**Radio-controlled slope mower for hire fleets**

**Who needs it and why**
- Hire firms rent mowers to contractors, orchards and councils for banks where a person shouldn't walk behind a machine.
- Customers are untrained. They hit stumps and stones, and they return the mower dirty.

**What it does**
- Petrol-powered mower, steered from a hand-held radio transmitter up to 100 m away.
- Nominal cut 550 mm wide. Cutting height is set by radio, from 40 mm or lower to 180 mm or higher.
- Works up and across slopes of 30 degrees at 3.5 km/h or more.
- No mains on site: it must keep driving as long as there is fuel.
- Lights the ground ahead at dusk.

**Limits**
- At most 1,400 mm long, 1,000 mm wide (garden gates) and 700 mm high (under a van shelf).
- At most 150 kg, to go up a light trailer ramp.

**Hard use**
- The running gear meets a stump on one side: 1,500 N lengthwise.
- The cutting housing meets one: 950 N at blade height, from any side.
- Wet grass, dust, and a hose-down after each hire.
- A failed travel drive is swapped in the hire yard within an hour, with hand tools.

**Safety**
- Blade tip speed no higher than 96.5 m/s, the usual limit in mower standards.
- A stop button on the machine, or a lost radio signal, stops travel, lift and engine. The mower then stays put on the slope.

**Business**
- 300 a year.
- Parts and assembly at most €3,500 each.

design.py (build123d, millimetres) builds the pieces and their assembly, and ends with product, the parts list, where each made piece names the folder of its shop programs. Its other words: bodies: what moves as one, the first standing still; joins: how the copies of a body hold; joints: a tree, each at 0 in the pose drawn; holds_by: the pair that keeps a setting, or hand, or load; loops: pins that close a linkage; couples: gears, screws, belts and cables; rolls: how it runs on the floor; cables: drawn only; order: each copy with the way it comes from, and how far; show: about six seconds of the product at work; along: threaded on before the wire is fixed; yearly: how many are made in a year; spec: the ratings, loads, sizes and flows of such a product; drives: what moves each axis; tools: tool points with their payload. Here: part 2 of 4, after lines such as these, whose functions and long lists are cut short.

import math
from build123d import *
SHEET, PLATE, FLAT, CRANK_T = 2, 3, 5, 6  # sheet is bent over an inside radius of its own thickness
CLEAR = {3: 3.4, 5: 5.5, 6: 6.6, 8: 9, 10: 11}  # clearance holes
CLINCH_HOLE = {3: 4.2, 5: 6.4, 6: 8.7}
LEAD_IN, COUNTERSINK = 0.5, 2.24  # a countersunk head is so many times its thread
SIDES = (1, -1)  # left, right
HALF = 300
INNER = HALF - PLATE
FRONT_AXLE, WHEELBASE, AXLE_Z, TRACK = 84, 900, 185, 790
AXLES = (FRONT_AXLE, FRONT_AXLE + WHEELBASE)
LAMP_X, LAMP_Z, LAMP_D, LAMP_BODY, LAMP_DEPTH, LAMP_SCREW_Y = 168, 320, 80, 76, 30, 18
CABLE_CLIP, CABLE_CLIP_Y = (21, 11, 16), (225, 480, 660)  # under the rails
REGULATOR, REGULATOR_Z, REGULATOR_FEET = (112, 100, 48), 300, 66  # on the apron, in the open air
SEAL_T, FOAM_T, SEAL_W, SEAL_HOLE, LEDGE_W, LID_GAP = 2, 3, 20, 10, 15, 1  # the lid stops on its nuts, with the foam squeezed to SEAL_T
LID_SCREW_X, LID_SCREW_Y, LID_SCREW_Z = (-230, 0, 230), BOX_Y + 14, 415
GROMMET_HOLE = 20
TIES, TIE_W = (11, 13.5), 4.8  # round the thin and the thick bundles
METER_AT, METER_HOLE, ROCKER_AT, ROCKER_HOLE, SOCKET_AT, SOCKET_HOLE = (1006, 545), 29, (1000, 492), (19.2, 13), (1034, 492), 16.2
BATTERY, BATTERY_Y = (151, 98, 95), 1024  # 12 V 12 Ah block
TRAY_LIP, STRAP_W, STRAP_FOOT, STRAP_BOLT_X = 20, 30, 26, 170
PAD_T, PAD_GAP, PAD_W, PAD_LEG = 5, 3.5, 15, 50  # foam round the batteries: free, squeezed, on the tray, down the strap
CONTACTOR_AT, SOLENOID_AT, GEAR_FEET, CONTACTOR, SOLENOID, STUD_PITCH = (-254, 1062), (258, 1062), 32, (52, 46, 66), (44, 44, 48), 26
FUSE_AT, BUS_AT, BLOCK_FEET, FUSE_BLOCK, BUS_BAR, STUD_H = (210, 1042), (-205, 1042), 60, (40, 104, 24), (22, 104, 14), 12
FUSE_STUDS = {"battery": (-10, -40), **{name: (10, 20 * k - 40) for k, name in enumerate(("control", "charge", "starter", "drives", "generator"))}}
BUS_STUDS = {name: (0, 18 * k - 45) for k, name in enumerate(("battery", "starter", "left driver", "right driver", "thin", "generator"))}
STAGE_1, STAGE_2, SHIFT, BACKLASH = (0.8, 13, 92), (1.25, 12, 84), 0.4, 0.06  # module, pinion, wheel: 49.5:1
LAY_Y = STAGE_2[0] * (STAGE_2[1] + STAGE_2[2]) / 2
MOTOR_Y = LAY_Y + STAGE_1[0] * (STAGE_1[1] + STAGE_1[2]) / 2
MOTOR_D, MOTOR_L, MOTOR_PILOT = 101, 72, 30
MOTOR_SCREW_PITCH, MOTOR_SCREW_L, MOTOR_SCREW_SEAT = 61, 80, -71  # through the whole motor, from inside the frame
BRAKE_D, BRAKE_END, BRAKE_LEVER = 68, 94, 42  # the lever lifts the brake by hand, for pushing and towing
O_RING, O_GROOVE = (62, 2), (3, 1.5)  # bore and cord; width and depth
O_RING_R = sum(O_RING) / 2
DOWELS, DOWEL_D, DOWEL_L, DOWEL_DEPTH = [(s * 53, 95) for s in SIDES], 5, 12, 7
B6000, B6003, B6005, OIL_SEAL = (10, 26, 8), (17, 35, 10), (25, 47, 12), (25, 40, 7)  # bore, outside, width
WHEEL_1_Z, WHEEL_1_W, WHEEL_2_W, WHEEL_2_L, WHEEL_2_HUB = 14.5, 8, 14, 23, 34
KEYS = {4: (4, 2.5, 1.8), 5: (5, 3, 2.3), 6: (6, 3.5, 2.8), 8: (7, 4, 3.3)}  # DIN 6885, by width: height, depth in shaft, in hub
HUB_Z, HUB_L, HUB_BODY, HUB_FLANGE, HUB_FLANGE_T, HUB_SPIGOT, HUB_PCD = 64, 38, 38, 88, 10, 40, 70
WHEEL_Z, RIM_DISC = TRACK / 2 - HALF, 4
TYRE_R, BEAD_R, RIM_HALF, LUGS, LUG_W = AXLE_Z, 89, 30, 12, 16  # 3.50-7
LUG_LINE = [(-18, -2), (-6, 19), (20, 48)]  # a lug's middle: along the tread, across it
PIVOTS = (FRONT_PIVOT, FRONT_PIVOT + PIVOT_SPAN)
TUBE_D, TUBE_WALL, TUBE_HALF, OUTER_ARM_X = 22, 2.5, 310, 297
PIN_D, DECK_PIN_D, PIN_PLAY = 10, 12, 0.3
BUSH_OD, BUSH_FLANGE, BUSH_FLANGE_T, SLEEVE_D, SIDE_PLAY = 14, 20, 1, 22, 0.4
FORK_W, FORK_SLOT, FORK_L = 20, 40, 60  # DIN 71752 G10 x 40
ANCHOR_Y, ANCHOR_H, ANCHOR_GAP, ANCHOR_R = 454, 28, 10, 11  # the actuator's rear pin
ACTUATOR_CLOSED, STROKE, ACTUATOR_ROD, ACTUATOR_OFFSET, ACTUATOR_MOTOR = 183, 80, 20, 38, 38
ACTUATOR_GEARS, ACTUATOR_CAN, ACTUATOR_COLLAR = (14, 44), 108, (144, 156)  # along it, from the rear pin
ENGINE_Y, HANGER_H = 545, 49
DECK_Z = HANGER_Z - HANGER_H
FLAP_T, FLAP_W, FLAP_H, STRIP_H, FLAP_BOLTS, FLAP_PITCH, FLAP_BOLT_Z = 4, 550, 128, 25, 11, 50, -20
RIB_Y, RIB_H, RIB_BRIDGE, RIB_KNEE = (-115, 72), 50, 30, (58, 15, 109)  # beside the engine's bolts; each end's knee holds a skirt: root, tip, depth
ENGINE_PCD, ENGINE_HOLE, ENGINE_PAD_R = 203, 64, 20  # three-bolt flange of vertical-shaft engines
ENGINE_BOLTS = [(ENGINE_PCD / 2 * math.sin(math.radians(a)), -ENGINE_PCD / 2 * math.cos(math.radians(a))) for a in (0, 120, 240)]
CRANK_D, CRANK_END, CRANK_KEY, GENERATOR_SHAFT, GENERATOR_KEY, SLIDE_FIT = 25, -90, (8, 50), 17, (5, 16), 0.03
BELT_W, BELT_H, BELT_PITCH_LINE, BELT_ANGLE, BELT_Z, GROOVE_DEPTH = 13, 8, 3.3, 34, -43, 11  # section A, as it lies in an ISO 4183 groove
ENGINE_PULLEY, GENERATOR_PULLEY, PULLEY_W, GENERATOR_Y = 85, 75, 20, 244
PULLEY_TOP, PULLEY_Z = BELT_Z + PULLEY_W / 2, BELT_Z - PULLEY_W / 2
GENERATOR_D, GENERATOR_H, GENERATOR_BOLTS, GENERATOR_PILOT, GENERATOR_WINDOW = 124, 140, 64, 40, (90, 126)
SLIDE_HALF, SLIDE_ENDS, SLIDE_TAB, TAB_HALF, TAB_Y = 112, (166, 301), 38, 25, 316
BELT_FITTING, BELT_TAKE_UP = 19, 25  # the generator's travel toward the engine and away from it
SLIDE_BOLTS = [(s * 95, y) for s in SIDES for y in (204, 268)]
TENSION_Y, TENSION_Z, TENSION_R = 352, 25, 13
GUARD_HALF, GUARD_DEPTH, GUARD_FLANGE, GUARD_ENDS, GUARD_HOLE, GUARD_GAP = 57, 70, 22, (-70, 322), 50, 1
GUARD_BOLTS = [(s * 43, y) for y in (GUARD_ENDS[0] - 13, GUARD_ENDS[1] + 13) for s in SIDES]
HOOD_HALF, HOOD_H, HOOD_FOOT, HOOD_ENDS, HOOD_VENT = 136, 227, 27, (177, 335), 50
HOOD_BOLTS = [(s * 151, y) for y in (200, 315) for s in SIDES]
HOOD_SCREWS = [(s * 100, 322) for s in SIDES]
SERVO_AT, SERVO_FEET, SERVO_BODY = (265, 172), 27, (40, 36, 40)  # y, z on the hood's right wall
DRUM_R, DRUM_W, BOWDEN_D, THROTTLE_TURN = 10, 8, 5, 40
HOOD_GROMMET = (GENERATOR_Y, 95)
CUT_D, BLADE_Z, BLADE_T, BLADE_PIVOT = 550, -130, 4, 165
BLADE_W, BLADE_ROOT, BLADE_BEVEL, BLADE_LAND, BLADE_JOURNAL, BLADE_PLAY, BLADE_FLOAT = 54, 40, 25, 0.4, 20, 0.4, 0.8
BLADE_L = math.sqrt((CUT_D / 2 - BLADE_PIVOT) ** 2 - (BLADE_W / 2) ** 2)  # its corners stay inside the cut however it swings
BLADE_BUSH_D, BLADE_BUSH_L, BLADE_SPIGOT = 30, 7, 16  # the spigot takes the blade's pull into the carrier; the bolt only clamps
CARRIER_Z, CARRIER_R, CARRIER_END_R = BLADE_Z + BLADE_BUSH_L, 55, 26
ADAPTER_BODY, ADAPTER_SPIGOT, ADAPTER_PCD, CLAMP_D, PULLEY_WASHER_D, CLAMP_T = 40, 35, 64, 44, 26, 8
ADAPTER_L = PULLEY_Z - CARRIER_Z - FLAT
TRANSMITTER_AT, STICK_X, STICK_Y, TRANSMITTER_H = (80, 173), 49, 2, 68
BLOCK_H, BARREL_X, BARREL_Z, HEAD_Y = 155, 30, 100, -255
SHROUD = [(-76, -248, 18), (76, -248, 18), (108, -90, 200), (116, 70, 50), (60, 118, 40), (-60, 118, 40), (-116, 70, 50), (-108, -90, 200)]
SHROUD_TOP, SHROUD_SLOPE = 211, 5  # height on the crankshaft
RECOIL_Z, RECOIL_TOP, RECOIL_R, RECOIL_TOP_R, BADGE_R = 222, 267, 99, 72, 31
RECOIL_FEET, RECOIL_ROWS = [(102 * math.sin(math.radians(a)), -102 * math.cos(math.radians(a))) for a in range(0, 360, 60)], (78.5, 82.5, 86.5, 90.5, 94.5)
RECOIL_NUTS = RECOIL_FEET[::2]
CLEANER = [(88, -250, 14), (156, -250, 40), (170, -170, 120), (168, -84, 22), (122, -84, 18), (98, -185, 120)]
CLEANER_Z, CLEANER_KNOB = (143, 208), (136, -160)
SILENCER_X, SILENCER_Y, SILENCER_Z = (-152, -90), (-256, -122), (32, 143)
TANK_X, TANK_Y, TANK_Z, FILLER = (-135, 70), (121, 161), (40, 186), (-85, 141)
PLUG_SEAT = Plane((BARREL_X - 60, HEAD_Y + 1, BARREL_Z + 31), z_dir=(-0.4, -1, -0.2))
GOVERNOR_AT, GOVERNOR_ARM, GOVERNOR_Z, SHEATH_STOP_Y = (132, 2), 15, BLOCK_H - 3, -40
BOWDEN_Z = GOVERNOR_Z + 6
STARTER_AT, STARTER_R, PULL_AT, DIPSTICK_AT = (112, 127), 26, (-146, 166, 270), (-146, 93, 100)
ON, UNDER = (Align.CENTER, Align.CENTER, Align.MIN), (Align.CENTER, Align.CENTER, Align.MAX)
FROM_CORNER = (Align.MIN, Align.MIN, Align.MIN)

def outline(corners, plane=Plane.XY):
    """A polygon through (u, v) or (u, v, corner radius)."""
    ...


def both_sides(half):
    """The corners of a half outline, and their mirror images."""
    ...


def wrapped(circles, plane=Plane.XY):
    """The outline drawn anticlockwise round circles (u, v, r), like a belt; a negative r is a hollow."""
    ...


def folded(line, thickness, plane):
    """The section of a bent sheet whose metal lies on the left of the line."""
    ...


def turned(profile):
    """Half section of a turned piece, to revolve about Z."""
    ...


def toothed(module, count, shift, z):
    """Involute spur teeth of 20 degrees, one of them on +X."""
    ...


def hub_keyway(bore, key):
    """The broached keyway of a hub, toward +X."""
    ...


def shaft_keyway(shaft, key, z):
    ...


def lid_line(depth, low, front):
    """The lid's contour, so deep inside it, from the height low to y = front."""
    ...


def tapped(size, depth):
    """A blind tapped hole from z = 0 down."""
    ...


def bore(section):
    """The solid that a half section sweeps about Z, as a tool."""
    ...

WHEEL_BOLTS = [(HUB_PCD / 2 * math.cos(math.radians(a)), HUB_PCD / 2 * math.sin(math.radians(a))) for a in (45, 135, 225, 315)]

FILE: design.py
def make_engine_plate():
    with BuildPart() as plate:
        extrude(wrapped([(x, y, ENGINE_PAD_R) for x, y in ENGINE_BOLTS]), FLAT)
        Hole(ENGINE_HOLE / 2)
        with Locations(*ENGINE_BOLTS):
            Hole(CLEAR[8] / 2)
    return plate.part


def make_tension_lug():
    with BuildPart() as lug:
        extrude(wrapped([(-TENSION_Z, 0, 0), (TENSION_Z, 0, 0), (0, TENSION_Z, TENSION_R)]), FLAT)
        with BuildSketch():  # open at the top: the bolt drops in with the generator
            with Locations((0, TENSION_Z + TENSION_R)):
                SlotCenterToCenter(2 * TENSION_R, CLEAR[6], rotation=90)
        extrude(amount=FLAT, mode=Mode.SUBTRACT)
    return lug.part


def flap_piece(height, thickness):
    with BuildPart() as piece:
        with BuildSketch():
            with Locations((0, (STRIP_H - height) / 2)):
                RectangleRounded(FLAP_W, height, 3)
            with GridLocations(FLAP_PITCH, 0, FLAP_BOLTS, 1):
                Circle(CLEAR[6] / 2, mode=Mode.SUBTRACT)
        extrude(amount=thickness)
    return piece.part


def make_flap():
    return flap_piece(FLAP_H, FLAP_T)


def make_clamp_strip():
    return flap_piece(STRIP_H, PLATE)


def make_belt_guard():
    (front, back), floor, inset = GUARD_ENDS, SHEET - GUARD_DEPTH, 2 * SHEET + GUARD_GAP
    ends = [(back + GUARD_FLANGE, 0), (back - SHEET, 0), (back - SHEET, floor), (front + SHEET, floor), (front + SHEET, 0), (front - GUARD_FLANGE, 0)]
    with BuildPart() as guard:
        with Locations((0, (front + back) / 2, floor)):
            Box(2 * (GUARD_HALF - 2 * SHEET), back - front - 4 * SHEET, SHEET, align=UNDER)
        extrude(folded(both_sides([(GUARD_HALF - SHEET, 0), (GUARD_HALF - SHEET, floor)]), SHEET, Plane.XZ.offset(-front - inset)), front - back + 2 * inset)
        extrude(folded(ends, SHEET, Plane.YZ), GUARD_HALF - inset, both=True)
        with Locations((0, RIB_Y[1])):
            Box(2 * GUARD_HALF, PLATE + 2 * GUARD_GAP, RIB_BRIDGE + GUARD_GAP, align=UNDER, mode=Mode.SUBTRACT)
        Hole(GUARD_HOLE / 2)
        with Locations(*GUARD_BOLTS):
            Hole(CLEAR[6] / 2)
    return guard.part


def make_generator_bracket():
    with BuildPart() as bracket:
        extrude(outline(both_sides([(SLIDE_HALF, SLIDE_ENDS[0], 5), (SLIDE_HALF, SLIDE_ENDS[1], 5)])), PLATE)
        extrude(folded([(SLIDE_ENDS[1], 0), (TAB_Y, 0), (TAB_Y, SLIDE_TAB)], PLATE, Plane.YZ), TAB_HALF, both=True)
        with BuildSketch():
            with Locations((0, GENERATOR_Y)):
                Circle((GENERATOR_PILOT + PIN_PLAY) / 2)
                with GridLocations(GENERATOR_BOLTS, GENERATOR_BOLTS, 2, 2):
                    Circle(CLEAR[6] / 2)
            with Locations(*SLIDE_BOLTS), Locations((0, (BELT_FITTING - BELT_TAKE_UP) / 2)):
                SlotCenterToCenter(BELT_FITTING + BELT_TAKE_UP, CLEAR[8], rotation=90)
        extrude(amount=PLATE, mode=Mode.SUBTRACT)
        with Locations(Plane.XZ.offset(-TAB_Y)), Locations((0, TENSION_Z)):
            Hole(CLEAR[6] / 2)
    return bracket.part


def make_hood():
    half, top = HOOD_HALF - SHEET, HOOD_H - SHEET
    line = [(-HOOD_HALF - HOOD_FOOT, 0), (-half, 0), (-half, top), (half, top), (half, 0), (HOOD_HALF + HOOD_FOOT, 0)]
    with BuildPart() as hood:
        extrude(folded(line, SHEET, Plane.XZ.offset(-HOOD_ENDS[0])), HOOD_ENDS[0] - HOOD_ENDS[1] + 2 * SHEET)
        with Locations(*HOOD_BOLTS):
            Hole(CLEAR[6] / 2)
        with Locations(*HOOD_SCREWS):
            Hole(CLINCH_HOLE[5] / 2)
        with Locations(Plane.YZ.offset(-HOOD_HALF)), Locations(*[(SERVO_AT[0], SERVO_AT[1] + s * SERVO_FEET) for s in SIDES]):
            Cylinder(CLINCH_HOLE[5] / 2, SHEET, align=ON, mode=Mode.SUBTRACT)
        with Locations(Plane.YZ.offset(-HOOD_HALF)), Locations(HOOD_GROMMET):
            Cylinder(GROMMET_HOLE / 2, SHEET, align=ON, mode=Mode.SUBTRACT)
    return hood.part


def make_hood_back():
    top = HOOD_H + SHEET  # its flange laps over the hood
    with BuildPart() as back:
        extrude(folded([(HOOD_ENDS[1], HOOD_VENT), (HOOD_ENDS[1], top), (HOOD_ENDS[1] - HOOD_FOOT, top)], SHEET, Plane.YZ), HOOD_HALF - SHEET, both=True)
        with Locations(*HOOD_SCREWS):
            Hole(CLEAR[5] / 2)
    return back.part


def pulley_profile(pitch_d, shaft):
    r, middle = pitch_d / 2 + BELT_PITCH_LINE, PULLEY_W / 2
    root = BELT_W / 2 - GROOVE_DEPTH * math.tan(math.radians(BELT_ANGLE / 2))
    return [(shaft / 2, 0, LEAD_IN), (r, 0, LEAD_IN), (r, middle - BELT_W / 2), (r - GROOVE_DEPTH, middle - root), (r - GROOVE_DEPTH, middle + root),
            (r, middle + BELT_W / 2), (r, PULLEY_W, LEAD_IN), (shaft / 2, PULLEY_W, LEAD_IN)]


def pulley(pitch_d, shaft, key):
    with BuildPart() as wheel:
        revolve(turned(pulley_profile(pitch_d, shaft)), Axis.Z)
        extrude(hub_keyway(shaft, key), PULLEY_W, mode=Mode.SUBTRACT)
    return wheel.part


def make_engine_pulley():
    return pulley(ENGINE_PULLEY, CRANK_D, CRANK_KEY)


def make_generator_pulley():
    return pulley(GENERATOR_PULLEY, GENERATOR_SHAFT, GENERATOR_KEY)


BLADE_ADAPTER = [(CRANK_D / 2, 1 - FLAT, LEAD_IN), (ADAPTER_SPIGOT / 2, 1 - FLAT, LEAD_IN), (ADAPTER_SPIGOT / 2, 0), (HUB_FLANGE / 2, 0, LEAD_IN),
                 (HUB_FLANGE / 2, HUB_FLANGE_T, LEAD_IN), (ADAPTER_BODY / 2, HUB_FLANGE_T), (ADAPTER_BODY / 2, ADAPTER_L, LEAD_IN), (CRANK_D / 2, ADAPTER_L, LEAD_IN)]
CARRIER_BOLTS = [(0, s * ADAPTER_PCD / 2) for s in SIDES]


def make_blade_adapter():
    with BuildPart() as adapter:
        revolve(turned(BLADE_ADAPTER), Axis.Z)
        extrude(hub_keyway(CRANK_D, CRANK_KEY), ADAPTER_L, both=True, mode=Mode.SUBTRACT)
        with Locations(*CARRIER_BOLTS):
            Hole(8 / 2)
    return adapter.part


def make_blade_carrier():
    with BuildPart() as carrier:
        extrude(wrapped([(-BLADE_PIVOT, 0, CARRIER_END_R), (0, 0, CARRIER_R), (BLADE_PIVOT, 0, CARRIER_END_R), (0, 0, CARRIER_R)]), FLAT)
        Hole((ADAPTER_SPIGOT + PIN_PLAY) / 2)
        with Locations(*CARRIER_BOLTS):
            Hole(CLEAR[8] / 2)
        with GridLocations(2 * BLADE_PIVOT, 0, 2, 1):
            Hole(BLADE_SPIGOT / 2)
    return carrier.part


def end_washer(d, size):
    """Thick enough to carry its bolt's preload across the bore."""
    with BuildPart() as washer:
        Cylinder(d / 2, CLAMP_T, align=ON)
        Hole(CLEAR[size] / 2)
    return washer.part


def make_clamp_washer():
    return end_washer(CLAMP_D, 10)


def make_pulley_washer():
    return end_washer(PULLEY_WASHER_D, 8)


def blade_blank():
    """The blade before its two edges are ground."""
    root, edge = BLADE_ROOT / 2, BLADE_W / 2
    with BuildPart() as blank:
        extrude(outline([(-root, -root, root - 1), (root, -root, 10), (2 * root, -edge, 10), (BLADE_L, -edge), (BLADE_L, edge), (2 * root, edge, 10), (root, root, 10), (-root, root, root - 1)]), BLADE_T)
        Hole((BLADE_JOURNAL + BLADE_PLAY) / 2)
    return blank.part


def make_blade():
    run = (BLADE_T - BLADE_LAND) / math.tan(math.radians(BLADE_BEVEL))
    with BuildPart() as blade:
        add(blade_blank())
        for s in SIDES:
            extrude(outline([(s * BLADE_W / 2, BLADE_LAND), (s * BLADE_W / 2, BLADE_T), (s * (BLADE_W / 2 - run), BLADE_T)], Plane.YZ), BLADE_L, mode=Mode.SUBTRACT)
    return blade.part


BLADE_BUSH_BORE, SPIGOT_R, SPIGOT_END = 10.2, (BLADE_SPIGOT - SLIDE_FIT) / 2, BLADE_BUSH_L + FLAT - 0.5
BLADE_BUSH = [(BLADE_BUSH_BORE / 2, 0), (BLADE_JOURNAL / 2, 0, 0.3), (BLADE_JOURNAL / 2, BLADE_T + BLADE_FLOAT), (BLADE_BUSH_D / 2, BLADE_T + BLADE_FLOAT),
              (BLADE_BUSH_D / 2, BLADE_BUSH_L), (SPIGOT_R, BLADE_BUSH_L), (SPIGOT_R, SPIGOT_END, LEAD_IN), (BLADE_BUSH_BORE / 2, SPIGOT_END)]


def make_blade_bush():
    with BuildPart() as bush:
        revolve(turned(BLADE_BUSH), Axis.Z)
    return bush.part


# ================================================================ bought units: engine
def make_engine_block():
    with BuildPart() as block:
        revolve(turned([(15.2, -12), (28, -12), (28, 0), (98, 0), (104, 12), (104, 45), (98, 50), (96, BLOCK_H), (15.2, BLOCK_H)]), Axis.Z)
        with Locations(*ENGINE_BOLTS):
            Cylinder(13, 30, align=ON)
        with Locations(Plane((BARREL_X, -60, BARREL_Z), x_dir=(1, 0, 0), z_dir=(0, -1, 0))):  # barrel and head, with their fins
            Box(76, 84, -HEAD_Y - 60, align=ON)
            with Locations(*[(0, 0, 48 + 11 * k) for k in range(13)]):
                Box(112, 106, 3, align=ON)
        with Locations(Plane((SILENCER_X[1], -225, BARREL_Z), z_dir=(1, 0, 0))):  # exhaust and inlet ports
            Cylinder(14, 95 - SILENCER_X[1], align=ON)
        with Locations(PLUG_SEAT):
            Cylinder(10, 45, align=UNDER)
            Cylinder(10, 45, align=ON, mode=Mode.SUBTRACT)
        with Locations((-40, 80, 90)):  # lugs for tank and starter
            Box(80, TANK_Y[0] - 80, 40, align=FROM_CORNER)
        with Locations((*STARTER_AT, 40)):
            Cylinder(STARTER_R, 35, align=ON)
        with Locations(Location((STARTER_AT[0] * 0.7, STARTER_AT[1] * 0.7, 40), (0, 0, 48))):
            Box(80, 36, 35, align=ON)
        with Locations(Plane(DIPSTICK_AT, z_dir=(-0.55, 0.35, 0.76))):  # oil filler with its cap
            Cylinder(11, 110, align=UNDER)
            Cylinder(19, 12, align=ON)
            Box(34, 5, 24, align=ON)
        with Locations(*[Location((x, y, 0), (180, 0, 0)) for x, y in ENGINE_BOLTS]):
            add(bore(tapped(8, 22)), mode=Mode.SUBTRACT)
    return block.part


CRANK_SHOULDER, CRANK_TIP, CRANK_KEY_Z = PULLEY_TOP - FLAT, CRANK_END - FLAT, PULLEY_TOP - FLAT - 2 - CRANK_KEY[1] / 2


def make_crankshaft():
    seat = (CRANK_D - SLIDE_FIT) / 2
    with BuildPart() as shaft:
        revolve(turned([(0, CRANK_TIP), (seat, CRANK_TIP, 1), (seat, CRANK_SHOULDER), (15, CRANK_SHOULDER), (15, BLOCK_H + 5), (10, BLOCK_H + 5), (10, SHROUD_TOP), (0, SHROUD_TOP)]), Axis.Z)
        extrude(shaft_keyway(CRANK_D, CRANK_KEY, CRANK_KEY_Z), CRANK_D / 2, mode=Mode.SUBTRACT)
        with Locations(Location((0, 0, CRANK_TIP), (180, 0, 0))):
            add(bore(tapped(10, 28)), mode=Mode.SUBTRACT)
    return shaft.part


def make_engine_fan():
    with BuildPart() as fan:
        revolve(turned([(10, BLOCK_H + 5), (84, BLOCK_H + 5), (84, 190), (34, 190), (34, 245), (0, 245), (0, SHROUD_TOP), (10, SHROUD_TOP)]), Axis.Z)
        with Locations((0, 0, 190)), PolarLocations(68, 16):
            Box(30, 2, 24, rotation=(0, 0, 25), align=ON)
    return fan.part


def make_engine_shroud():
    top = Plane((0, 0, SHROUD_TOP), x_dir=(1, 0, 0), z_dir=(0, -math.sin(math.radians(SHROUD_SLOPE)), math.cos(math.radians(SHROUD_SLOPE))))
    with BuildPart() as shroud:
        extrude(outline(SHROUD, Plane.XY.offset(BLOCK_H)), 80)
        split(bisect_by=top, keep=Keep.BOTTOM)
        fillet(shroud.faces().sort_by(Axis.Z)[-1].edges(), 13)
        extrude(outline([(-52, -234, 8), (52, -234, 8), (76, -50, 8), (-76, -50, 8)], top), 5, taper=40)  # raised centre panel
        extrude(outline([(0, -200), (54, -112), (44, -108), (0, -168), (-44, -108), (-54, -112)], top.offset(5)), -2.5, mode=Mode.SUBTRACT)  # chevron
        with Locations(top.offset(5)), Locations((0, -222)):
            Box(80, 7, 2, align=UNDER, mode=Mode.SUBTRACT)
        with Locations(top), Locations(*[Location((s * 84, -92 - 9 * k, 0), (0, 0, s * 30)) for s in SIDES for k in range(3)]):  # gills
            Box(18, 4, 8, mode=Mode.SUBTRACT)
        with Locations((0, 0, RECOIL_Z)):  # seat of the recoil starter
            Cone(RECOIL_R + 9, RECOIL_R + 2, 24, align=UNDER)
            with Locations(*RECOIL_NUTS):
                Cylinder(10, 24, align=UNDER)
        Hole(RECOIL_R - 9)
        extrude(outline([(-60, -235), (60, -235), (85, 0), (-85, 0)], Plane.XY.offset(BLOCK_H)), 28, mode=Mode.SUBTRACT)  # air duct to the fins
    return shroud.part


def make_recoil_starter():
    shoulder = RECOIL_TOP - 4
    with BuildPart() as recoil:
        revolve(turned([(RECOIL_R, RECOIL_Z), (RECOIL_R, RECOIL_Z + 3), (RECOIL_TOP_R + 4, shoulder), (RECOIL_TOP_R, RECOIL_TOP), (BADGE_R, RECOIL_TOP), (BADGE_R - 1, RECOIL_TOP + 1.5),
                        (0, RECOIL_TOP + 1.5), (0, shoulder), (RECOIL_TOP_R, shoulder), (RECOIL_R - 4, RECOIL_Z)]), Axis.Z)
        with BuildSketch(mode=Mode.PRIVATE) as sector:  # one of the three fields of slots in the top
            with Locations((0, 0), *[(0, s * (12 + 7.5 * k)) for s in SIDES for k in range(6)]):
                Rectangle(2 * RECOIL_R, 4)
            Circle(RECOIL_TOP_R - 7, mode=Mode.INTERSECT)
            Circle(BADGE_R + 5, mode=Mode.SUBTRACT)
            add(outline([(5, 0), (70, -113), (70, 113)]), mode=Mode.INTERSECT)
        with BuildSketch(Plane.XY.offset(RECOIL_Z + 3)) as grille:
            with PolarLocations(0, 3, -90):
                add(sector.sketch)
            for r in RECOIL_ROWS:  # windows in the cone, four wide between each two feet
                with PolarLocations(0, 6, -90), PolarLocations(r, 4, 13.5, 44):
                    Rectangle(2.8, r / 6.2)
        extrude(grille.sketch, RECOIL_TOP - RECOIL_Z, mode=Mode.SUBTRACT)
        with Locations(*[(x, y, RECOIL_Z) for x, y in RECOIL_FEET]):
            Cylinder(9, 4, align=ON)
            with Locations((0, 0, 4)):
                Cylinder(7, 20, align=ON, mode=Mode.SUBTRACT)
        with Locations(*[(x, y, RECOIL_Z) for x, y in RECOIL_FEET[1::2]]):  # the spare eyes, for another direction of pull
            Cylinder(3.3, 4, align=ON, mode=Mode.SUBTRACT)
        with BuildLine() as rope:  # the rope's guide and its handle
            Spline((-56, 66, 243), (-82, 128, 250), (PULL_AT[0], PULL_AT[1], PULL_AT[2] - 14), tangents=((-0.3, 1, 0.1), (-1, 0.2, 0.2)))
        with BuildSketch(Plane(rope.line @ 0, z_dir=rope.line % 0)) as guide:
            Circle(8)
        sweep(guide.sketch, rope.line)
        with Locations(PULL_AT):
            Cylinder(7, 24, align=UNDER)
            Cylinder(8, 56, rotation=(0, 90, 0))
    return recoil.part


def make_recoil_nut():
    with BuildPart() as nut:
        Cylinder(6.5, 1.2, align=ON)
        with BuildSketch():
            RegularPolygon(5, 6, major_radius=False)
        extrude(amount=6)
        with Locations((0, 0, 6)):
            Sphere(4)
    return nut.part


def make_air_cleaner():
    low, high = CLEANER_Z
    with BuildPart() as cleaner:
        extrude(outline(CLEANER, Plane.XY.offset(low)), high - low)
        fillet(cleaner.faces().sort_by(Axis.Z)[-1].edges(), 12)
        with BuildSketch(Plane.XY.offset(low)):  # the lid's rim
            add(outline(CLEANER))
            offset(amount=2.5)
        extrude(amount=8)
        with BuildSketch(Plane.XY.offset(high)):  # the lid's knob
            with Locations(CLEANER_KNOB):
                Circle(17)
                with PolarLocations(18, 6):
                    Circle(5, mode=Mode.SUBTRACT)
        extrude(amount=7)
    return cleaner.part


def make_valve_cover():
    face = Plane((BARREL_X, HEAD_Y, BARREL_Z), x_dir=(1, 0, 0), z_dir=(0, -1, 0))
    with BuildPart() as cover:
        with BuildSketch(face):
            RectangleRounded(86, 96, 14)
        extrude(amount=5)
        with BuildSketch(face.offset(5)):
            RectangleRounded(72, 84, 14)
        extrude(amount=14, taper=6)
        with BuildSketch(face.offset(19)):
            with Locations((0, -12)):
                RectangleRounded(66, 54, 13)
        extrude(amount=14, taper=8)
        fillet(cover.faces().sort_by(Axis.Y)[0].edges(), 5)
        with Locations(face), GridLocations(76, 86, 2, 2):
            Cylinder(5, 11, align=ON)
    return cover.part


def make_spark_plug():
    with BuildPart() as plug:
        revolve(turned([(0, 0), (9, 0), (9, 10), (6, 10), (6, 18), (9, 18), (9, 40, 2), (0, 40)]), Axis.Z)
    return plug.part


def make_carburettor():
    with BuildPart() as carburettor:
        with Locations((95, -225, BARREL_Z)):
            Box(6, 48, 34, align=(Align.MIN, Align.CENTER, Align.CENTER))
            Cylinder(15, 55, rotation=(0, 90, 0), align=ON)
            with Locations((52, 0, 0)):
                Box(6, 48, 34)
            with Locations((28, 0, 0)):
                Cylinder(21, 36, align=UNDER)  # float bowl
                Cylinder(9, CLEANER_Z[0] - BARREL_Z, align=ON)
                with Locations((0, -14, 22)):
                    Box(40, 14, 3)  # throttle lever
            with Locations((50, -17, 0), (50, 17, 0)):
                Cylinder(4, 22, rotation=(0, 90, 0), align=ON)
    return carburettor.part


def make_governor_plate():
    with BuildPart() as plate:
        extrude(outline([(96.2, -40), (124, -40, 3), (124, -12), (142, -8, 4), (142, 12, 4), (126, 20), (126, 32), (146, 32, 3), (146, 48, 3), (96.2, 48)], Plane.XY.offset(GOVERNOR_Z)), -2)
        with Locations((*GOVERNOR_AT, GOVERNOR_Z), (137, 40, GOVERNOR_Z)):
            Cylinder(4.5, 9, align=ON)
        with Locations((GOVERNOR_AT[0] - GOVERNOR_ARM, SHEATH_STOP_Y + 1, BOWDEN_Z)):  # stop for the Bowden cable's sheath
            Box(10, 2, 2 * (BOWDEN_Z - GOVERNOR_Z))
            Cylinder(BOWDEN_D / 2 + 0.1, 2, rotation=(90, 0, 0), mode=Mode.SUBTRACT)
    return plate.part


def make_governor_lever():
    with BuildPart() as lever:
        extrude(wrapped([(-GOVERNOR_ARM, 0, 4), (0, 0, 7.5), (3, 14, 3)], Plane.XY.offset(0.2)), 2)
        Hole(4.6)
        with Locations((-GOVERNOR_ARM, 0, 0.2)):  # the core's clamp
            Cylinder(3, 9, align=ON)
    return lever.part


def make_silencer():
    with BuildPart() as silencer:
        with Locations((SILENCER_X[0], SILENCER_Y[0], SILENCER_Z[0])):
            Box(*(b - a for a, b in (SILENCER_X, SILENCER_Y, SILENCER_Z)), align=FROM_CORNER)
        fillet(silencer.edges(), 12)
        with Locations(*[(sum(SILENCER_X) / 2, SILENCER_Y[0], SILENCER_Z[0] + 24 + 14 * k) for k in range(5)]):  # louvres of the heat guard
            Box(34, 8, 7, mode=Mode.SUBTRACT)
        with Locations(*[(SILENCER_X[0], SILENCER_Y[0] + 25 + 14 * k, sum(SILENCER_Z) / 2) for k in range(7)]):
            Box(8, 6, 64, mode=Mode.SUBTRACT)
    return silencer.part


def make_fuel_tank():
    with BuildPart() as tank:
        with Locations((TANK_X[0], TANK_Y[0], TANK_Z[0])):
            Box(*(b - a for a, b in (TANK_X, TANK_Y, TANK_Z)), align=FROM_CORNER)
        fillet(tank.edges(), 14)
        with Locations((*FILLER, TANK_Z[1])):
            Cylinder(11, 6, align=ON)
            with Locations((0, 0, 6)):
                Cylinder(24, 16, align=ON)
        fillet(tank.faces().sort_by(Axis.Z)[-1].edges(), 4)
    return tank.part


def make_starter_motor():
    top = HOOD_H - FLAT
    with BuildPart() as starter:
        revolve(turned([(0, 75), (STARTER_R, 75), (STARTER_R, 150), (STARTER_R - 5, 156), (STARTER_R - 5, 178), (STARTER_R, 184), (STARTER_R, top, 3), (0, top)]), Axis.Z)
    return starter.part


# ================================================================ bought units: generator, belt, motors, actuators, wheels
def make_generator():
    r = GENERATOR_D / 2
    with BuildPart() as generator:
        revolve(turned([(10.2, -PLATE), (GENERATOR_PILOT / 2, -PLATE), (GENERATOR_PILOT / 2, 0), (r, 0, 3), (r, 30), (r - 3, 30), (r - 3, GENERATOR_H - 30), (r, GENERATOR_H - 30), (r, GENERATOR_H, 8),
                        (0, GENERATOR_H), (0, GENERATOR_H - 8), (10.2, GENERATOR_H - 8), (10.2, GENERATOR_H - 28), (36, GENERATOR_H - 28), (36, 28), (10.2, 28)]), Axis.Z)
        with Locations((0, 0, GENERATOR_H)), PolarLocations(38, 12):  # cooling slots
            Box(22, 7, 8, align=UNDER, mode=Mode.SUBTRACT)
        with GridLocations(GENERATOR_BOLTS, GENERATOR_BOLTS, 2, 2), Locations(Rotation(180, 0, 0)):
            add(bore(tapped(6, 14)), mode=Mode.SUBTRACT)
    return generator.part


ROTOR_SHOULDER, ROTOR_TIP, ROTOR_KEY_Z = PULLEY_TOP - PLATE, PULLEY_Z + 1 - PLATE, BELT_Z + 0.5 - PLATE


def make_generator_rotor():
    seat = (GENERATOR_SHAFT - SLIDE_FIT) / 2
    with BuildPart() as rotor:
        revolve(turned([(0, ROTOR_TIP), (seat, ROTOR_TIP, LEAD_IN), (seat, ROTOR_SHOULDER), (10, ROTOR_SHOULDER), (10, 28.3), (35, 28.3), (35, GENERATOR_H - 28.3), (10, GENERATOR_H - 28.3),
                        (10, GENERATOR_H - 9), (0, GENERATOR_H - 9)]), Axis.Z)
        extrude(shaft_keyway(GENERATOR_SHAFT, GENERATOR_KEY, ROTOR_KEY_Z), GENERATOR_SHAFT / 2, mode=Mode.SUBTRACT)
        with Locations(Location((0, 0, ROTOR_TIP), (180, 0, 0))):
            add(bore(tapped(8, 18)), mode=Mode.SUBTRACT)
    return rotor.part


def make_v_belt():
    r1, r2 = ENGINE_PULLEY / 2, GENERATOR_PULLEY / 2
    a = math.asin((r1 - r2) / GENERATOR_Y)
    first, second = (r1 * math.cos(a), r1 * math.sin(a)), (r2 * math.cos(a), GENERATOR_Y + r2 * math.sin(a))
    low, inside = BELT_W / 2 - BELT_H * math.tan(math.radians(BELT_ANGLE / 2)), BELT_PITCH_LINE - BELT_H
    section = Plane((*first, 0), x_dir=(math.cos(a), math.sin(a), 0), z_dir=(math.sin(a), -math.cos(a), 0))
    with BuildPart() as belt:
        with BuildLine() as pitch_line:
            Line(first, second)
            ThreePointArc(second, (0, GENERATOR_Y + r2), (-second[0], second[1]))
            Line((-second[0], second[1]), (-first[0], first[1]))
            ThreePointArc((-first[0], first[1]), (0, -r1), first)
        sweep(outline([(BELT_PITCH_LINE, -BELT_W / 2), (BELT_PITCH_LINE, BELT_W / 2), (inside, low), (inside, -low)], section), pitch_line.wire())
    return belt.part


CAN_END = 12 - MOTOR_L


def make_motor_can():
    r = MOTOR_D / 2
    with BuildPart() as can:
        revolve(turned([(6.1, 4), (MOTOR_PILOT / 2 - SLIDE_FIT, 4, LEAD_IN), (MOTOR_PILOT / 2 - SLIDE_FIT, 0), (r, 0, 1), (r, CAN_END), (r - 3, CAN_END), (r - 3, -52), (38, -52), (38, -14), (6.1, -14)]), Axis.Z)
        with GridLocations(MOTOR_SCREW_PITCH, MOTOR_SCREW_PITCH, 2, 2):
            Hole(CLEAR[5] / 2)
    return can.part


def make_motor_end_shield():
    r = MOTOR_D / 2
    with BuildPart() as shield:
        revolve(turned([(r, CAN_END), (r, 4 - MOTOR_L, 3), (20, 4 - MOTOR_L), (17, -MOTOR_L), (0, -MOTOR_L), (0, 3 - MOTOR_L), (6.1, 3 - MOTOR_L), (6.1, CAN_END)]), Axis.Z)
        with Locations((0, 0, MOTOR_SCREW_SEAT)), GridLocations(MOTOR_SCREW_PITCH, MOTOR_SCREW_PITCH, 2, 2):
            Cylinder(4.3, 4 - MOTOR_L - MOTOR_SCREW_SEAT, align=ON)
            Hole(CLEAR[5] / 2)
    return shield.part


def make_motor_brake():
    with BuildPart() as brake:
        revolve(turned([(0, -MOTOR_L), (21, -MOTOR_L), (21, 4 - MOTOR_L), (BRAKE_D / 2, 4 - MOTOR_L), (BRAKE_D / 2, -BRAKE_END, 2), (0, -BRAKE_END)]), Axis.Z)
        with Locations((0, 0, -BRAKE_END)):
            Cylinder(7, 3, align=UNDER)
        extrude(wrapped([(0, 0, 8), (0, -BRAKE_LEVER, 5)], Plane.XY.offset(-BRAKE_END - 3)), -3)
    return brake.part


def make_motor_armature():
    with BuildPart() as armature:
        revolve(turned([(0, 4 - MOTOR_L), (6, 4 - MOTOR_L), (6, CAN_END + 0.3), (14, CAN_END + 0.3), (14, -50), (37.3, -50), (37.3, -17), (12, -17), (12, -14.3), (6, -14.3), (6, WHEEL_1_Z - 1), (0, WHEEL_1_Z - 1)]), Axis.Z)
        extrude(toothed(*STAGE_1[:2], SHIFT, WHEEL_1_Z - 1), WHEEL_1_W + 2, dir=(0, 0, 1))
    return armature.part


def make_actuator_housing():
    (start, end), tube = ACTUATOR_GEARS, ACTUATOR_ROD / 2 + 4
    with BuildPart() as housing:
        extrude(wrapped([(0, 0, 18), (0, ACTUATOR_OFFSET, ACTUATOR_MOTOR / 2 + 1)], Plane.XY.offset(start)), end - start)
        fillet(housing.faces().sort_by(Axis.Z)[0].edges(), 5)
        with Locations((0, 0, end)):
            Cylinder(tube, ACTUATOR_COLLAR[0] - end, align=ON)
            Cylinder(ACTUATOR_ROD / 2 + 0.1, ACTUATOR_COLLAR[0] - end, align=ON, mode=Mode.SUBTRACT)
        extrude(outline([(-10, start), (-10, -10, 9), (10, -10, 9), (10, start)], Plane.YZ), (ANCHOR_GAP - 1) / 2, both=True)  # rear eye
        Cylinder((PIN_D + 0.1) / 2, ANCHOR_GAP, rotation=(0, 90, 0), mode=Mode.SUBTRACT)
    return housing.part


def make_actuator_motor():
    with BuildPart() as motor:
        with Locations((0, ACTUATOR_OFFSET, ACTUATOR_GEARS[1])):
            Cylinder(ACTUATOR_MOTOR / 2, ACTUATOR_CAN - ACTUATOR_GEARS[1], align=ON)
    return motor.part


def make_actuator_cap():
    with BuildPart() as cap:
        with Locations((0, ACTUATOR_OFFSET, ACTUATOR_CAN)):
            Cylinder(ACTUATOR_MOTOR / 2 + 0.5, 8, align=ON)
            fillet(cap.faces().sort_by(Axis.Z)[-1].edges(), 3)
            Cylinder(7, 11, align=ON)
    return cap.part


def make_actuator_collar():
    r = ACTUATOR_ROD / 2
    with BuildPart() as collar:
        revolve(turned([(r + 0.1, ACTUATOR_COLLAR[0]), (r + 4.5, ACTUATOR_COLLAR[0]), (r + 4.5, ACTUATOR_COLLAR[1], 1.5), (r + 0.1, ACTUATOR_COLLAR[1])]), Axis.Z)
    return collar.part


def make_actuator_rod():
    r, tail = ACTUATOR_ROD / 2, ACTUATOR_GEARS[1] + 1 - ACTUATOR_CLOSED
    with BuildPart() as rod:
        revolve(turned([(0, tail), (r, tail), (r, r, 2), (0, r)]), Axis.Z)
        Cylinder((PIN_D + 0.1) / 2, 2 * ACTUATOR_ROD, rotation=(0, 90, 0), mode=Mode.SUBTRACT)
    return rod.part


def tyre_section(inner, outer):
    """A horseshoe between two curves, each given as (r, half width) from the bead to the crown."""
    with BuildSketch(Plane.XZ) as section:
        with BuildLine():
            for curve in (inner, outer):
                Spline(*curve, *[(r, -w) for r, w in curve[-2::-1]])
            for s in SIDES:
                Line((inner[0][0], s * inner[0][1]), (outer[0][0], s * outer[0][1]))
        make_face()
    return section.sketch

def make_tyre():
    flange = BEAD_R + 11
    with BuildPart() as tread:
        revolve(tyre_section([(128, 36), (152, 32), (163, 18), (166, 0)], [(128, 38), (146, 39.5), (159, 41.5), (170, 45), (180, 31), (TYRE_R, 0)]), Axis.Z)
    lugs = []
    for s in SIDES:
        with BuildPart() as lug:
            with BuildSketch(Plane.XZ.offset(-110)):
                SlotArc(ThreePointArc(*[(t, s * w) for t, w in LUG_LINE]), LUG_W)
            extrude(amount=-80)
            add(tread.part, mode=Mode.INTERSECT)
        lugs.append(lug.part)
    with BuildPart() as tyre:
        revolve(tyre_section([(flange, RIM_HALF - 8), (118, 31), (137, 33), (152, 28), (160, 16), (163, 0)], [(flange, RIM_HALF), (118, 38), (137, 40), (156, 35), (167, 20), (171, 0)]), Axis.Z)
        for s in SIDES:  # beads
            revolve(turned([(BEAD_R, s * (RIM_HALF - 8)), (flange, s * (RIM_HALF - 8)), (flange, s * RIM_HALF), (BEAD_R, s * RIM_HALF)]), Axis.Z)
        revolve(turned([(170, -1), (172.5, -0.6), (172.5, 0.6), (170, 1)]), Axis.Z)  # the mould's seam
        for k, lug in enumerate(lugs):  # the two rows are staggered
            with PolarLocations(0, LUGS, math.degrees(LUG_LINE[0][0] / TYRE_R) + k * 180 / LUGS):
                add(lug)
    return tyre.part


def make_rim():
    half = [(HUB_SPIGOT / 2 + 0.2, RIM_DISC / 2), (58, RIM_DISC / 2), (BEAD_R - 12, 12), (BEAD_R - 2, 22), (BEAD_R - 2, RIM_HALF + 2), (BEAD_R + 9, RIM_HALF + 2), (BEAD_R + 11, RIM_HALF + 4),
            (BEAD_R + 12, RIM_HALF + 3), (BEAD_R + 10, RIM_HALF), (BEAD_R, RIM_HALF), (BEAD_R, 21), (BEAD_R - 11, 10)]
    with BuildPart() as rim:
        revolve(turned(half + [(60, 0)] + [(r, -z) for r, z in half[::-1]]), Axis.Z)
        with Locations(*WHEEL_BOLTS):
            Hole(CLEAR[8] / 2)
        with Locations(Location((0, 72, 8.5), (25, 0, 0))):  # valve
            Cylinder(4, 26, align=ON)
    return rim.part


# ================================================================ bought units: electrics and transmitter
LENS_R = LAMP_BODY / 2 - 2


def make_lamp_housing():
    r = LAMP_BODY / 2
    with BuildPart() as housing:
        revolve(turned([(0, -LAMP_DEPTH), (r, -LAMP_DEPTH, 12), (r, 0), (LAMP_D / 2, 0), (LAMP_D / 2, 6, 1.5), (LENS_R, 6), (LENS_R, -10), (0, -10)]), Axis.Z)
        with Locations(Location((0, 0, -LAMP_DEPTH), (180, 0, 0))):
            add(bore(tapped(6, 12)), mode=Mode.SUBTRACT)
    return housing.part


def make_lamp_reflector():
    with BuildPart() as reflector:
        with Locations((0, 0, 4)):
            Cylinder(LENS_R, 14, align=UNDER)
            with PolarLocations(20, 4, 45):
                Cone(4, 13.5, 10, align=UNDER, mode=Mode.SUBTRACT)
    return reflector.part


def make_lamp_lens():
    with BuildPart() as lens:
        with Locations((0, 0, 4)):
            Cylinder(LENS_R, 4, align=ON)
        fillet(lens.faces().sort_by(Axis.Z)[-1].edges(), 1.8)
    return lens.part


POLE_X, POLE_Y = 58, -32


def make_battery():
    with BuildPart() as battery:
        Box(*BATTERY, align=ON)
        fillet(battery.edges(), 3)
        with Locations(*[(s * POLE_X, POLE_Y, BATTERY[2]) for s in SIDES]):
            Box(12, 12, 6, align=ON)
    return battery.part


def footed(size, foot):
    """A boxed unit with two screw feet along Y."""
    with BuildPart() as unit:
        Box(*size, align=ON)
        fillet(unit.edges().filter_by(Axis.Z), 3)
        with BuildSketch():
            SlotCenterToCenter(2 * foot, 14, rotation=90)
        extrude(amount=PLATE)
        with GridLocations(0, 2 * foot, 1, 2):
            Hole(CLEAR[5] / 2)
    return unit.part


def studded(size, foot, studs):
    """A footed unit with terminal studs on top, one for each heavy lead."""
    with BuildPart() as unit:
        add(footed(size, foot))
        with Locations(*[(x, y, size[2]) for x, y in studs]):
            Cylinder(4.5, STUD_H, align=ON)
    return unit.part


def make_contactor():
    return studded(CONTACTOR, GEAR_FEET, [(s * STUD_PITCH / 2, 0) for s in SIDES])


def make_start_solenoid():
    return studded(SOLENOID, GEAR_FEET, [(s * STUD_PITCH / 2, 0) for s in SIDES])


def make_fuse_holder():
    return studded(FUSE_BLOCK, BLOCK_FEET, FUSE_STUDS.values())


def make_bus_bar():
    return studded(BUS_BAR, BLOCK_FEET, BUS_STUDS.values())


def make_regulator():
    width, height, depth = REGULATOR
    with BuildPart() as regulator:
        with BuildSketch():
            RectangleRounded(2 * REGULATOR_FEET + 18, height, 6)
        extrude(amount=PLATE)
        Box(*REGULATOR, align=ON)
        with Locations((0, 0, depth)), GridLocations(10, 0, 11, 1):  # the fins stand upright
            Box(7, height, 28, align=UNDER, mode=Mode.SUBTRACT)
        with GridLocations(2 * REGULATOR_FEET, 0, 2, 1):
            Hole(CLEAR[5] / 2)
    return regulator.part


BOWDEN_R = DRUM_R + BOWDEN_D / 2


def make_throttle_servo():
    length, _, depth = SERVO_BODY
    with BuildPart() as servo:
        add(footed(SERVO_BODY, SERVO_FEET))
        with Locations(Plane((length / 2, 0, depth / 2), z_dir=(1, 0, 0))):  # its motor
            Cylinder(13, 24, align=ON)
        fillet(servo.faces().sort_by(Axis.X)[-1].edges(), 3)
        with Locations((length / 2 - 5, BOWDEN_R, depth + DRUM_W / 2)):  # stop for the Bowden cable's sheath
            Box(4, 9, DRUM_W)
            Cylinder(BOWDEN_D / 2 + 0.1, 4, rotation=(0, 90, 0), mode=Mode.SUBTRACT)
        with Locations((0, 0, depth)):
            Hole(3.05, 10)
    return servo.part


def make_servo_drum():
    with BuildPart() as drum:
        revolve(turned([(0, -9.8), (3, -9.8), (3, 0.3), (DRUM_R + 2, 0.3), (DRUM_R + 2, 1.2), (DRUM_R, 1.2), (DRUM_R, DRUM_W - 1.2), (DRUM_R + 2, DRUM_W - 1.2), (DRUM_R + 2, DRUM_W), (0, DRUM_W)]), Axis.Z)
    return drum.part


def make_charge_socket():
    with BuildPart() as socket:
        revolve(turned([(0, -14), (8, -14, LEAD_IN), (8, 0), (9.5, 0), (9.5, 2), (10.5, 2), (10.5, 10, 1.5), (0, 10)]), Axis.Z)
    return socket.part


SOCKET_D, SOCKET_AF, SOCKET_H = 16, 19, 2.5


def make_socket_nut():
    with BuildPart() as nut:
        with BuildSketch():
            RegularPolygon(SOCKET_AF / 2, 6, major_radius=False)
        extrude(amount=SOCKET_H)
        with Locations((0, 0, SOCKET_H / 2)):
            Cone(0.48 * SOCKET_AF + 1.73 * SOCKET_H, 0.48 * SOCKET_AF, SOCKET_H, mode=Mode.INTERSECT)  # the corners' bevel, 30 degrees
            Cylinder(SOCKET_D / 2, SOCKET_H, mode=Mode.SUBTRACT)  # thread, at its major diameter
    return nut.part


SPLICE_L = 24


def make_splice(lead):
    with BuildPart() as splice:
        revolve(turned([(lead / 2, 0), (lead / 2 + 2, 0, 1), (lead / 2 + 2, SPLICE_L, 1), (lead / 2, SPLICE_L)]), Axis.Z)
    return splice.part


def make_receiver():
    with BuildPart() as receiver:
        Box(28, 46, 14, align=ON)
        fillet(receiver.edges().filter_by(Axis.Z), 3)
    return receiver.part


def make_aerial():
    with BuildPart() as aerial:
        revolve(turned([(0, -12), (3, -12), (3, 0), (7, 0), (7, 10, 1), (4.5, 10), (3.5, 28, 1.5), (0, 28)]), Axis.Z)
    return aerial.part


def make_voltmeter():
    r = METER_HOLE / 2
    with BuildPart() as meter:
        revolve(turned([(0, -26), (r - 1, -26), (r - 1, -8), (r + 0.4, -SHEET - 0.1), (r - 0.1, -SHEET - 0.1), (r - 0.1, 0), (r + 4, 0), (r + 4, 3, 1), (0, 3)]), Axis.Z)
    return meter.part


def make_rocker_switch():
    with BuildPart() as switch:
        Box(21, 15, 2, align=ON)
        Box(19, 12.7, 11, align=UNDER)
        extrude(outline([(-8.3, 2), (8.3, 2), (8.3, 5), (-8.3, 3)], Plane.XZ), 5, both=True)
        with Locations((-3.5, 0, -11), (3.5, 0, -11)):
            Box(0.8, 4.8, 6, align=UNDER)
        for s in SIDES:  # catches
            extrude(outline([(s * 9.5, -SHEET - 0.1), (s * 10.1, -SHEET - 0.1), (s * 9.5, -8)], Plane.XZ), 2, both=True)
    return switch.part


def make_stop_button_body():
    with BuildPart() as body:
        revolve(turned([(0, -13), (11, -13), (11, 0), (14.75, 0), (14.75, 11, 1), (0, 11)]), Axis.Z)
    return body.part


def make_stop_button_head():
    with BuildPart() as head:
        revolve(outline([(0, 11), (9, 11), (9, 18), (20, 18, 1.5), (20, 32, 9), (0, 32)], Plane.XZ), Axis.Z)
    return head.part


def make_stop_button_nut():
    with BuildPart() as nut:
        Cylinder(14.5, 6, align=UNDER)
        Hole(11)
        with PolarLocations(14.5, 12):
            Hole(1.5)
    return nut.part


def make_stop_button_contacts():
    with BuildPart() as contacts:
        with Locations((0, 0, -13)):
            Box(29.5, 29.5, 6, align=UNDER)
        with Locations((-5, 0, -19), (5, 0, -19)):
            Box(9.7, 38, 28, align=UNDER)
    return contacts.part


def make_transmitter_case():
    plan = [(-77, -62, 14), (-38, -94, 14), (38, -94, 14), (77, -62, 14), (77, 52, 16), (56, 86, 14), (-56, 86, 14), (-77, 52, 16)]
    with BuildPart() as case:
        extrude(outline(plan, Plane.XY.offset(28)), TRANSMITTER_H - 28)
        fillet(case.edges().group_by(Axis.Z)[-1] + case.edges().group_by(Axis.Z)[0], 8)
        with BuildSketch(Plane.XY.offset(42)):  # seam of the two shells
            add(outline(plan))
            offset(amount=-0.6, mode=Mode.SUBTRACT)
        extrude(amount=0.8, mode=Mode.SUBTRACT)
        extrude(outline([(-96, 38), (-80, 38), (-58, TRANSMITTER_H - 2), (-58, TRANSMITTER_H + 2), (-96, TRANSMITTER_H + 2, 9)], Plane.YZ), 16, both=True)  # the aerial's hump
        with Locations((0, -72, TRANSMITTER_H)):
            Box(50, 20, 2, align=ON)
        with BuildSketch(Plane.XY.offset(28)):  # battery bay and grips
            with Locations((0, 5)):
                RectangleRounded(132, 132, 22)
        extrude(amount=-28, taper=6)
        with Locations((0, 0, TRANSMITTER_H)):
            with Locations(*[(s * STICK_X, STICK_Y) for s in SIDES]):
                Hole(21, 8)
            with Locations((0, 63)):
                Box(56, 26, 2, align=UNDER, mode=Mode.SUBTRACT)
            with Locations(*[(s * 37, 54 + 9 * k) for s in SIDES for k in range(3)]):  # menu keys
                Box(8, 6, 2, align=ON)
            with Locations((0, -2)):  # power key and strap eye
                Box(26, 44, 1.5, align=ON)
                Box(10, 14, 4, align=ON)
            with Locations(*[(s * STICK_X, -36) for s in SIDES]):  # trim keys
                Box(24, 6, 3, align=ON)
            with Locations((0, -72, 2)):
                Box(40, 11, 1, align=UNDER, mode=Mode.SUBTRACT)
        for s in SIDES:  # shoulder switches
            with Locations(Plane((s * 62, -72, 52), z_dir=(s * 0.6, -0.8, 0.2))):
                Cylinder(2, 20, align=ON)
    return case.part


def make_transmitter_gimbal():
    with BuildPart() as gimbal:
        revolve(turned([(0, -8), (21, -8), (21, -1), (17, -1), (12, -4), (4, 1), (2, 1), (2, 16), (4, 16), (4, 32, 1), (0, 32)]), Axis.Z)
    return gimbal.part


def make_transmitter_screen():
    with BuildPart() as screen:
        Box(56, 26, 1.5, align=ON)
    return screen.part


def make_transmitter_handle():
    with BuildPart() as handle:
        with BuildLine() as wire:
            FilletPolyline((-20, -94, 48), (-20, -110, 48), (20, -110, 48), (20, -94, 48), radius=7)
        with BuildSketch(Plane(wire.line @ 0, z_dir=wire.line % 0)):
            Circle(2)
        sweep()
    return handle.part


# ================================================================ standard parts
HEXAGON = {5: (8, 3.5, 4.7), 6: (10, 4, 5.2), 8: (13, 5.3, 6.8), 10: (16, 6.4, 8.4), 16: (24, 10, 14.8)}  # across flats, head height, nut height
THIN_NUT, LOCK_COLLAR = 5, 0.3  # M10 thin nut's height; a lock nut's collar, as a share of its size


def hexagon(size, height):
    flats = HEXAGON[size][0]
    with BuildPart() as prism:
        with BuildSketch():
            RegularPolygon(flats / 2, 6, major_radius=False)
        extrude(amount=height)
        revolve(turned([(0, 0), (0.58 * flats, 0, 0.07 * flats), (0.58 * flats, height, 0.07 * flats), (0, height)]), Axis.Z, mode=Mode.INTERSECT)
    return prism.part


def make_hex_bolt(size, length):
    with BuildPart() as bolt:
        add(hexagon(size, HEXAGON[size][1]))
        revolve(turned([(0, -length), (size / 2, -length, 0.6), (size / 2, 0), (0, 0)]), Axis.Z)
    return bolt.part


def make_nut(size, height=None):
    with BuildPart() as nut:
        add(hexagon(size, height or HEXAGON[size][2]))
        Hole(size / 2)
    return nut.part


def make_lock_nut(size):
    flats, _, height = HEXAGON[size]
    with BuildPart() as nut:
        add(hexagon(size, height))
        with Locations((0, 0, height)):
            Cone(0.47 * flats, 0.4 * flats, LOCK_COLLAR * size, align=ON)
        Hole(size / 2)
    return nut.part


def socket_screw(size, length, head, key):
    """head: its half section, from the shank outward and up."""
    with BuildPart() as screw:
        revolve(turned([(0, -length), (size / 2, -length, 0.4), *head, (0, head[-1][1])]), Axis.Z)
        with BuildSketch(Plane.XY.offset(head[-1][1])):
            RegularPolygon(key / 2, 6, major_radius=False)
        extrude(amount=-0.4 * size, mode=Mode.SUBTRACT)
    return screw.part


def make_button_screw(size, length):
    r, high, key = {3: (2.85, 1.65, 2), 5: (4.75, 2.75, 3), 6: (5.25, 3.3, 4)}[size]
    return socket_screw(size, length, [(size / 2, 0), (r, 0), (r, 0.15 * high), (0.88 * r, 0.5 * high), (0.68 * r, 0.82 * high), (0.46 * r, high)], key)


def make_cap_screw():
    return socket_screw(5, MOTOR_SCREW_L, [(2.5, 0), (4.25, 0), (4.25, 5)], 4)


def make_countersunk_screw(size, length):
    r = COUNTERSINK * size / 2
    return socket_screw(size, length, [(size / 2, size / 2 - r), (r, 0)], {5: 3, 8: 5}[size])


def make_washer(hole, outside, thickness):
    with BuildPart() as washer:
        Cylinder(outside / 2, thickness, align=ON)
        Hole(hole / 2)
    return washer.part


def make_clinch_nut(size):
    outside, high = {5: (8.7, 2), 6: (11, 4)}[size]
    with BuildPart() as nut:
        Cylinder(outside / 2, high, align=ON)
        Cylinder(CLINCH_HOLE[size] / 2, 0.9, align=UNDER)
        Hole(size / 2)
    return nut.part


def make_dowel():
    with BuildPart() as dowel:
        revolve(turned([(0, 0), (DOWEL_D / 2, 0, LEAD_IN), (DOWEL_D / 2, DOWEL_L, LEAD_IN), (0, DOWEL_L)]), Axis.Z)
    return dowel.part


def make_bearing_ring(bearing, outer):
    hole, outside, width = bearing
    split_r = (hole + 0.32 * (outside - hole)) / 2
    with BuildPart() as ring:
        if outer:
            revolve(turned([(split_r + 0.3, 0), (outside / 2, 0, 0.3), (outside / 2, width, 0.3), (split_r + 0.3, width)]), Axis.Z)
        else:
            revolve(turned([(hole / 2, 0, 0.3), (split_r, 0), (split_r, width), (hole / 2, width, 0.3)]), Axis.Z)
    return ring.part


def make_oil_seal():
    r, out, w = OIL_SEAL[0] / 2, OIL_SEAL[1] / 2, OIL_SEAL[2]
    with BuildPart() as seal:
        revolve(turned([(out, 0, LEAD_IN), (out, w, LEAD_IN), (out - 2, w), (out - 2, 2), (r + 2.1, 2), (r + 2.5, w - 0.5), (r + 1.6, w - 0.5), (r - 0.2, 5), (r + 1.4, 2), (r + 1.5, 0)]), Axis.Z)
    return seal.part


def make_key(key):
    with BuildPart() as bar:
        with BuildSketch():
            SlotOverall(key[1], key[0])
        extrude(amount=KEYS[key[0]][0])
    return bar.part


def make_flanged_bush():
    r = DECK_PIN_D / 2
    with BuildPart() as bush:
        revolve(turned([(r, -CRANK_T), (BUSH_OD / 2, -CRANK_T, 0.4), (BUSH_OD / 2, 0), (BUSH_FLANGE / 2, 0), (BUSH_FLANGE / 2, BUSH_FLANGE_T), (r, BUSH_FLANGE_T, 0.3)]), Axis.Z)
    return bush.part


CLEVIS_PINS = {10: (18, 4, 3.2, 4.5, 2, 40), 12: (20, 4, 3.2, 5.5, 2.5, 45)}  # ISO 2341 B: head, its height, cross hole, end; R-clip's wire and length
FORK_PIN, ANCHOR_PIN, LONG_PIN, HANGER_PIN = 28, 28, 70, 26


def make_clevis_pin(size, length):
    head, high, hole, end = CLEVIS_PINS[size][:4]
    with BuildPart() as pin:
        revolve(turned([(0, -length), (size / 2 - SLIDE_FIT, -length, 0.8), (size / 2 - SLIDE_FIT, 0), (head / 2, 0), (head / 2, high, 1), (0, high)]), Axis.Z)
        with Locations((0, 0, end - length)):
            Cylinder(hole / 2, head, rotation=(0, 90, 0), mode=Mode.SUBTRACT)
    return pin.part


def make_r_clip(size):
    d, length = CLEVIS_PINS[size][4:]
    grip, loop, bend, y = (size + d) / 2 + 0.05, 2.4 * d, 2 * d, 3.2 * d
    x = math.sqrt((grip + bend) ** 2 - y ** 2)
    back = -x - math.sqrt((bend + loop) ** 2 - (y - loop) ** 2)
    f, g, tip = loop / (loop + bend), grip / (grip + bend), length + back - loop - d / 2
    with BuildPart() as clip:
        with BuildLine() as wire:
            Line((tip, 0), (back, 0))
            a = TangentArc((back, 0), (back + f * (-x - back), loop + f * (y - loop)), tangent=(-1, 0))
            b = TangentArc(a @ 1, (-g * x, g * y), tangent=a % 1)
            c = TangentArc(b @ 1, (g * x, g * y), tangent=b % 1)
            TangentArc(c @ 1, (x + 0.77 * bend, y - 0.64 * bend), tangent=c % 1)
        with BuildSketch(Plane((tip, 0, 0), z_dir=(-1, 0, 0))):
            Circle(d / 2)
        sweep(path=wire.line)
    return clip.part


def make_fork():
    with BuildPart() as fork:
        extrude(outline([(-FORK_W / 2, -12, 8), (FORK_W / 2, -12, 8), (FORK_W / 2, FORK_SLOT + 4), (-FORK_W / 2, FORK_SLOT + 4)], Plane.YZ), FORK_W / 2, both=True)
        Cylinder(9, FORK_L, align=ON)
        with Locations((0, 0, FORK_SLOT)):
            Box(PIN_D, FORK_W, FORK_L, align=UNDER, mode=Mode.SUBTRACT)
        Hole(PIN_D / 2)
        Cylinder((PIN_D + 0.05) / 2, FORK_W, rotation=(0, 90, 0), mode=Mode.SUBTRACT)
    return fork.part


def make_tube_plug():
    r = TUBE_D / 2 - TUBE_WALL
    with BuildPart() as plug:
        revolve(outline([(0, 2.5), (r - 2.5, 2.5), (r - 2.5, -12), (r - 1, -12), (r - 1, 0), (TUBE_D / 2, 0), (TUBE_D / 2, 4, 3), (0, 4)], Plane.XZ), Axis.Z)
        for z in (-3, -6, -9):  # ribs, larger than the bore
            revolve(outline([(r - 1, z), (r + 0.4, z), (r - 1, z - 1.5)], Plane.XZ), Axis.Z)
    return plug.part


def make_o_ring():
    with BuildPart() as ring:
        Torus(O_RING_R, O_RING[1] / 2)
    return ring.part


def make_ledge_tape():
    with BuildPart() as tape:
        extrude(folded(lid_line(SHEET + SEAL_T - FOAM_T, LID_SCREW_Z + SEAL_W / 2, LID_SCREW_Y + SEAL_W / 2), FOAM_T, Plane.YZ), LEDGE_W / 2 - LID_GAP, both=True)
    return tape.part


def make_battery_pad():
    x = BATTERY[0] + PAD_GAP
    half = [(x, 0, SHEET), (x, -PAD_LEG), (x - PAD_T, -PAD_LEG), (x - PAD_T, -PAD_T, PAD_T - SHEET)]
    with BuildPart() as pad:
        extrude(outline(both_sides(half), Plane.XZ), STRAP_W / 2, both=True)
    return pad.part


def make_tray_pad():
    with BuildPart() as pad:
        Box(2 * (BATTERY[0] - SHEET), PAD_W, PAD_T, align=ON)
    return pad.part


def make_cable_tie(bundle):
    with BuildPart() as tie:
        Cylinder(bundle / 2 + 1.3, TIE_W, align=ON)
        with Locations((0, bundle / 2)):
            Box(7, 6, TIE_W, align=(Align.CENTER, Align.MIN, Align.MIN))
        Hole(bundle / 2)
    return tie.part


def make_cable_clip():
    width, height, length = CABLE_CLIP
    with BuildPart() as clip:
        with BuildSketch(Plane.XZ):
            with Locations((0, -height / 2)):
                RectangleRounded(width, height, 1.5)
                RectangleRounded(width - 2, height - 2, 0.5, mode=Mode.SUBTRACT)
        extrude(amount=length / 2, both=True)
    return clip.part


def make_grommet():
    r = GROMMET_HOLE / 2
    with BuildPart() as grommet:
        revolve(outline([(7.5, 2), (r + 2.5, 2, 0.8), (r + 2.5, 0), (r, 0), (r, -SHEET), (r + 1.2, -SHEET), (r - 0.5, -SHEET - 2), (7.5, -SHEET - 2)], Plane.XZ), Axis.Z)
    return grommet.part


# ================================================================ places
UP, DOWN, AHEAD, BEHIND, LEFT, RIGHT = (0, 0, 1), (0, 0, -1), (0, -1, 0), (0, 1, 0), (1, 0, 0), (-1, 0, 0)


def facing(point, way):
    """A place whose z points that way."""
    return Location(Plane(point, x_dir=LEFT if way[0] == 0 else (0, way[0], 0), z_dir=way))


def across(s, x, y, z):
    """A place at x from the centre line on side s, whose z points outward and whose y points up."""
    return facing((s * x, y, z), (s, 0, 0))


def upright(s, x, thickness, y=0, z=0):
    """The place of a flat piece that stands lengthwise from x to x + thickness, on side s."""
    return facing((x if s > 0 else -x - thickness, y, z), LEFT)


def on_deck(x, y, z, way=UP):
    return facing((x, ENGINE_Y + y, DECK_Z + z), way)


CORNERS = [(s, y) for y in AXLES for s in SIDES]
DRIVES = [across(s, HALF, y, AXLE_Z) for s, y in CORNERS]
LAY_TURN = 180 / STAGE_2[1]
MOTOR_TURN = 270 + ((90 - LAY_TURN) * STAGE_1[2] + 180) / STAGE_1[1]  # each pinion shows its wheel's tooth a gap
LAYSHAFTS = [p * Pos(0, LAY_Y) * Rot(0, 0, LAY_TURN) for p in DRIVES]
MOTORS = [p * Pos(0, MOTOR_Y) for p in DRIVES]
DOUBLERS = [facing((s * INNER, y, AXLE_Z), (-s, 0, 0)) for s, y in CORNERS]
FLIP = Rot(180, 0, 0)
CRANKS = [(s, y) for y in PIVOTS for s in SIDES]
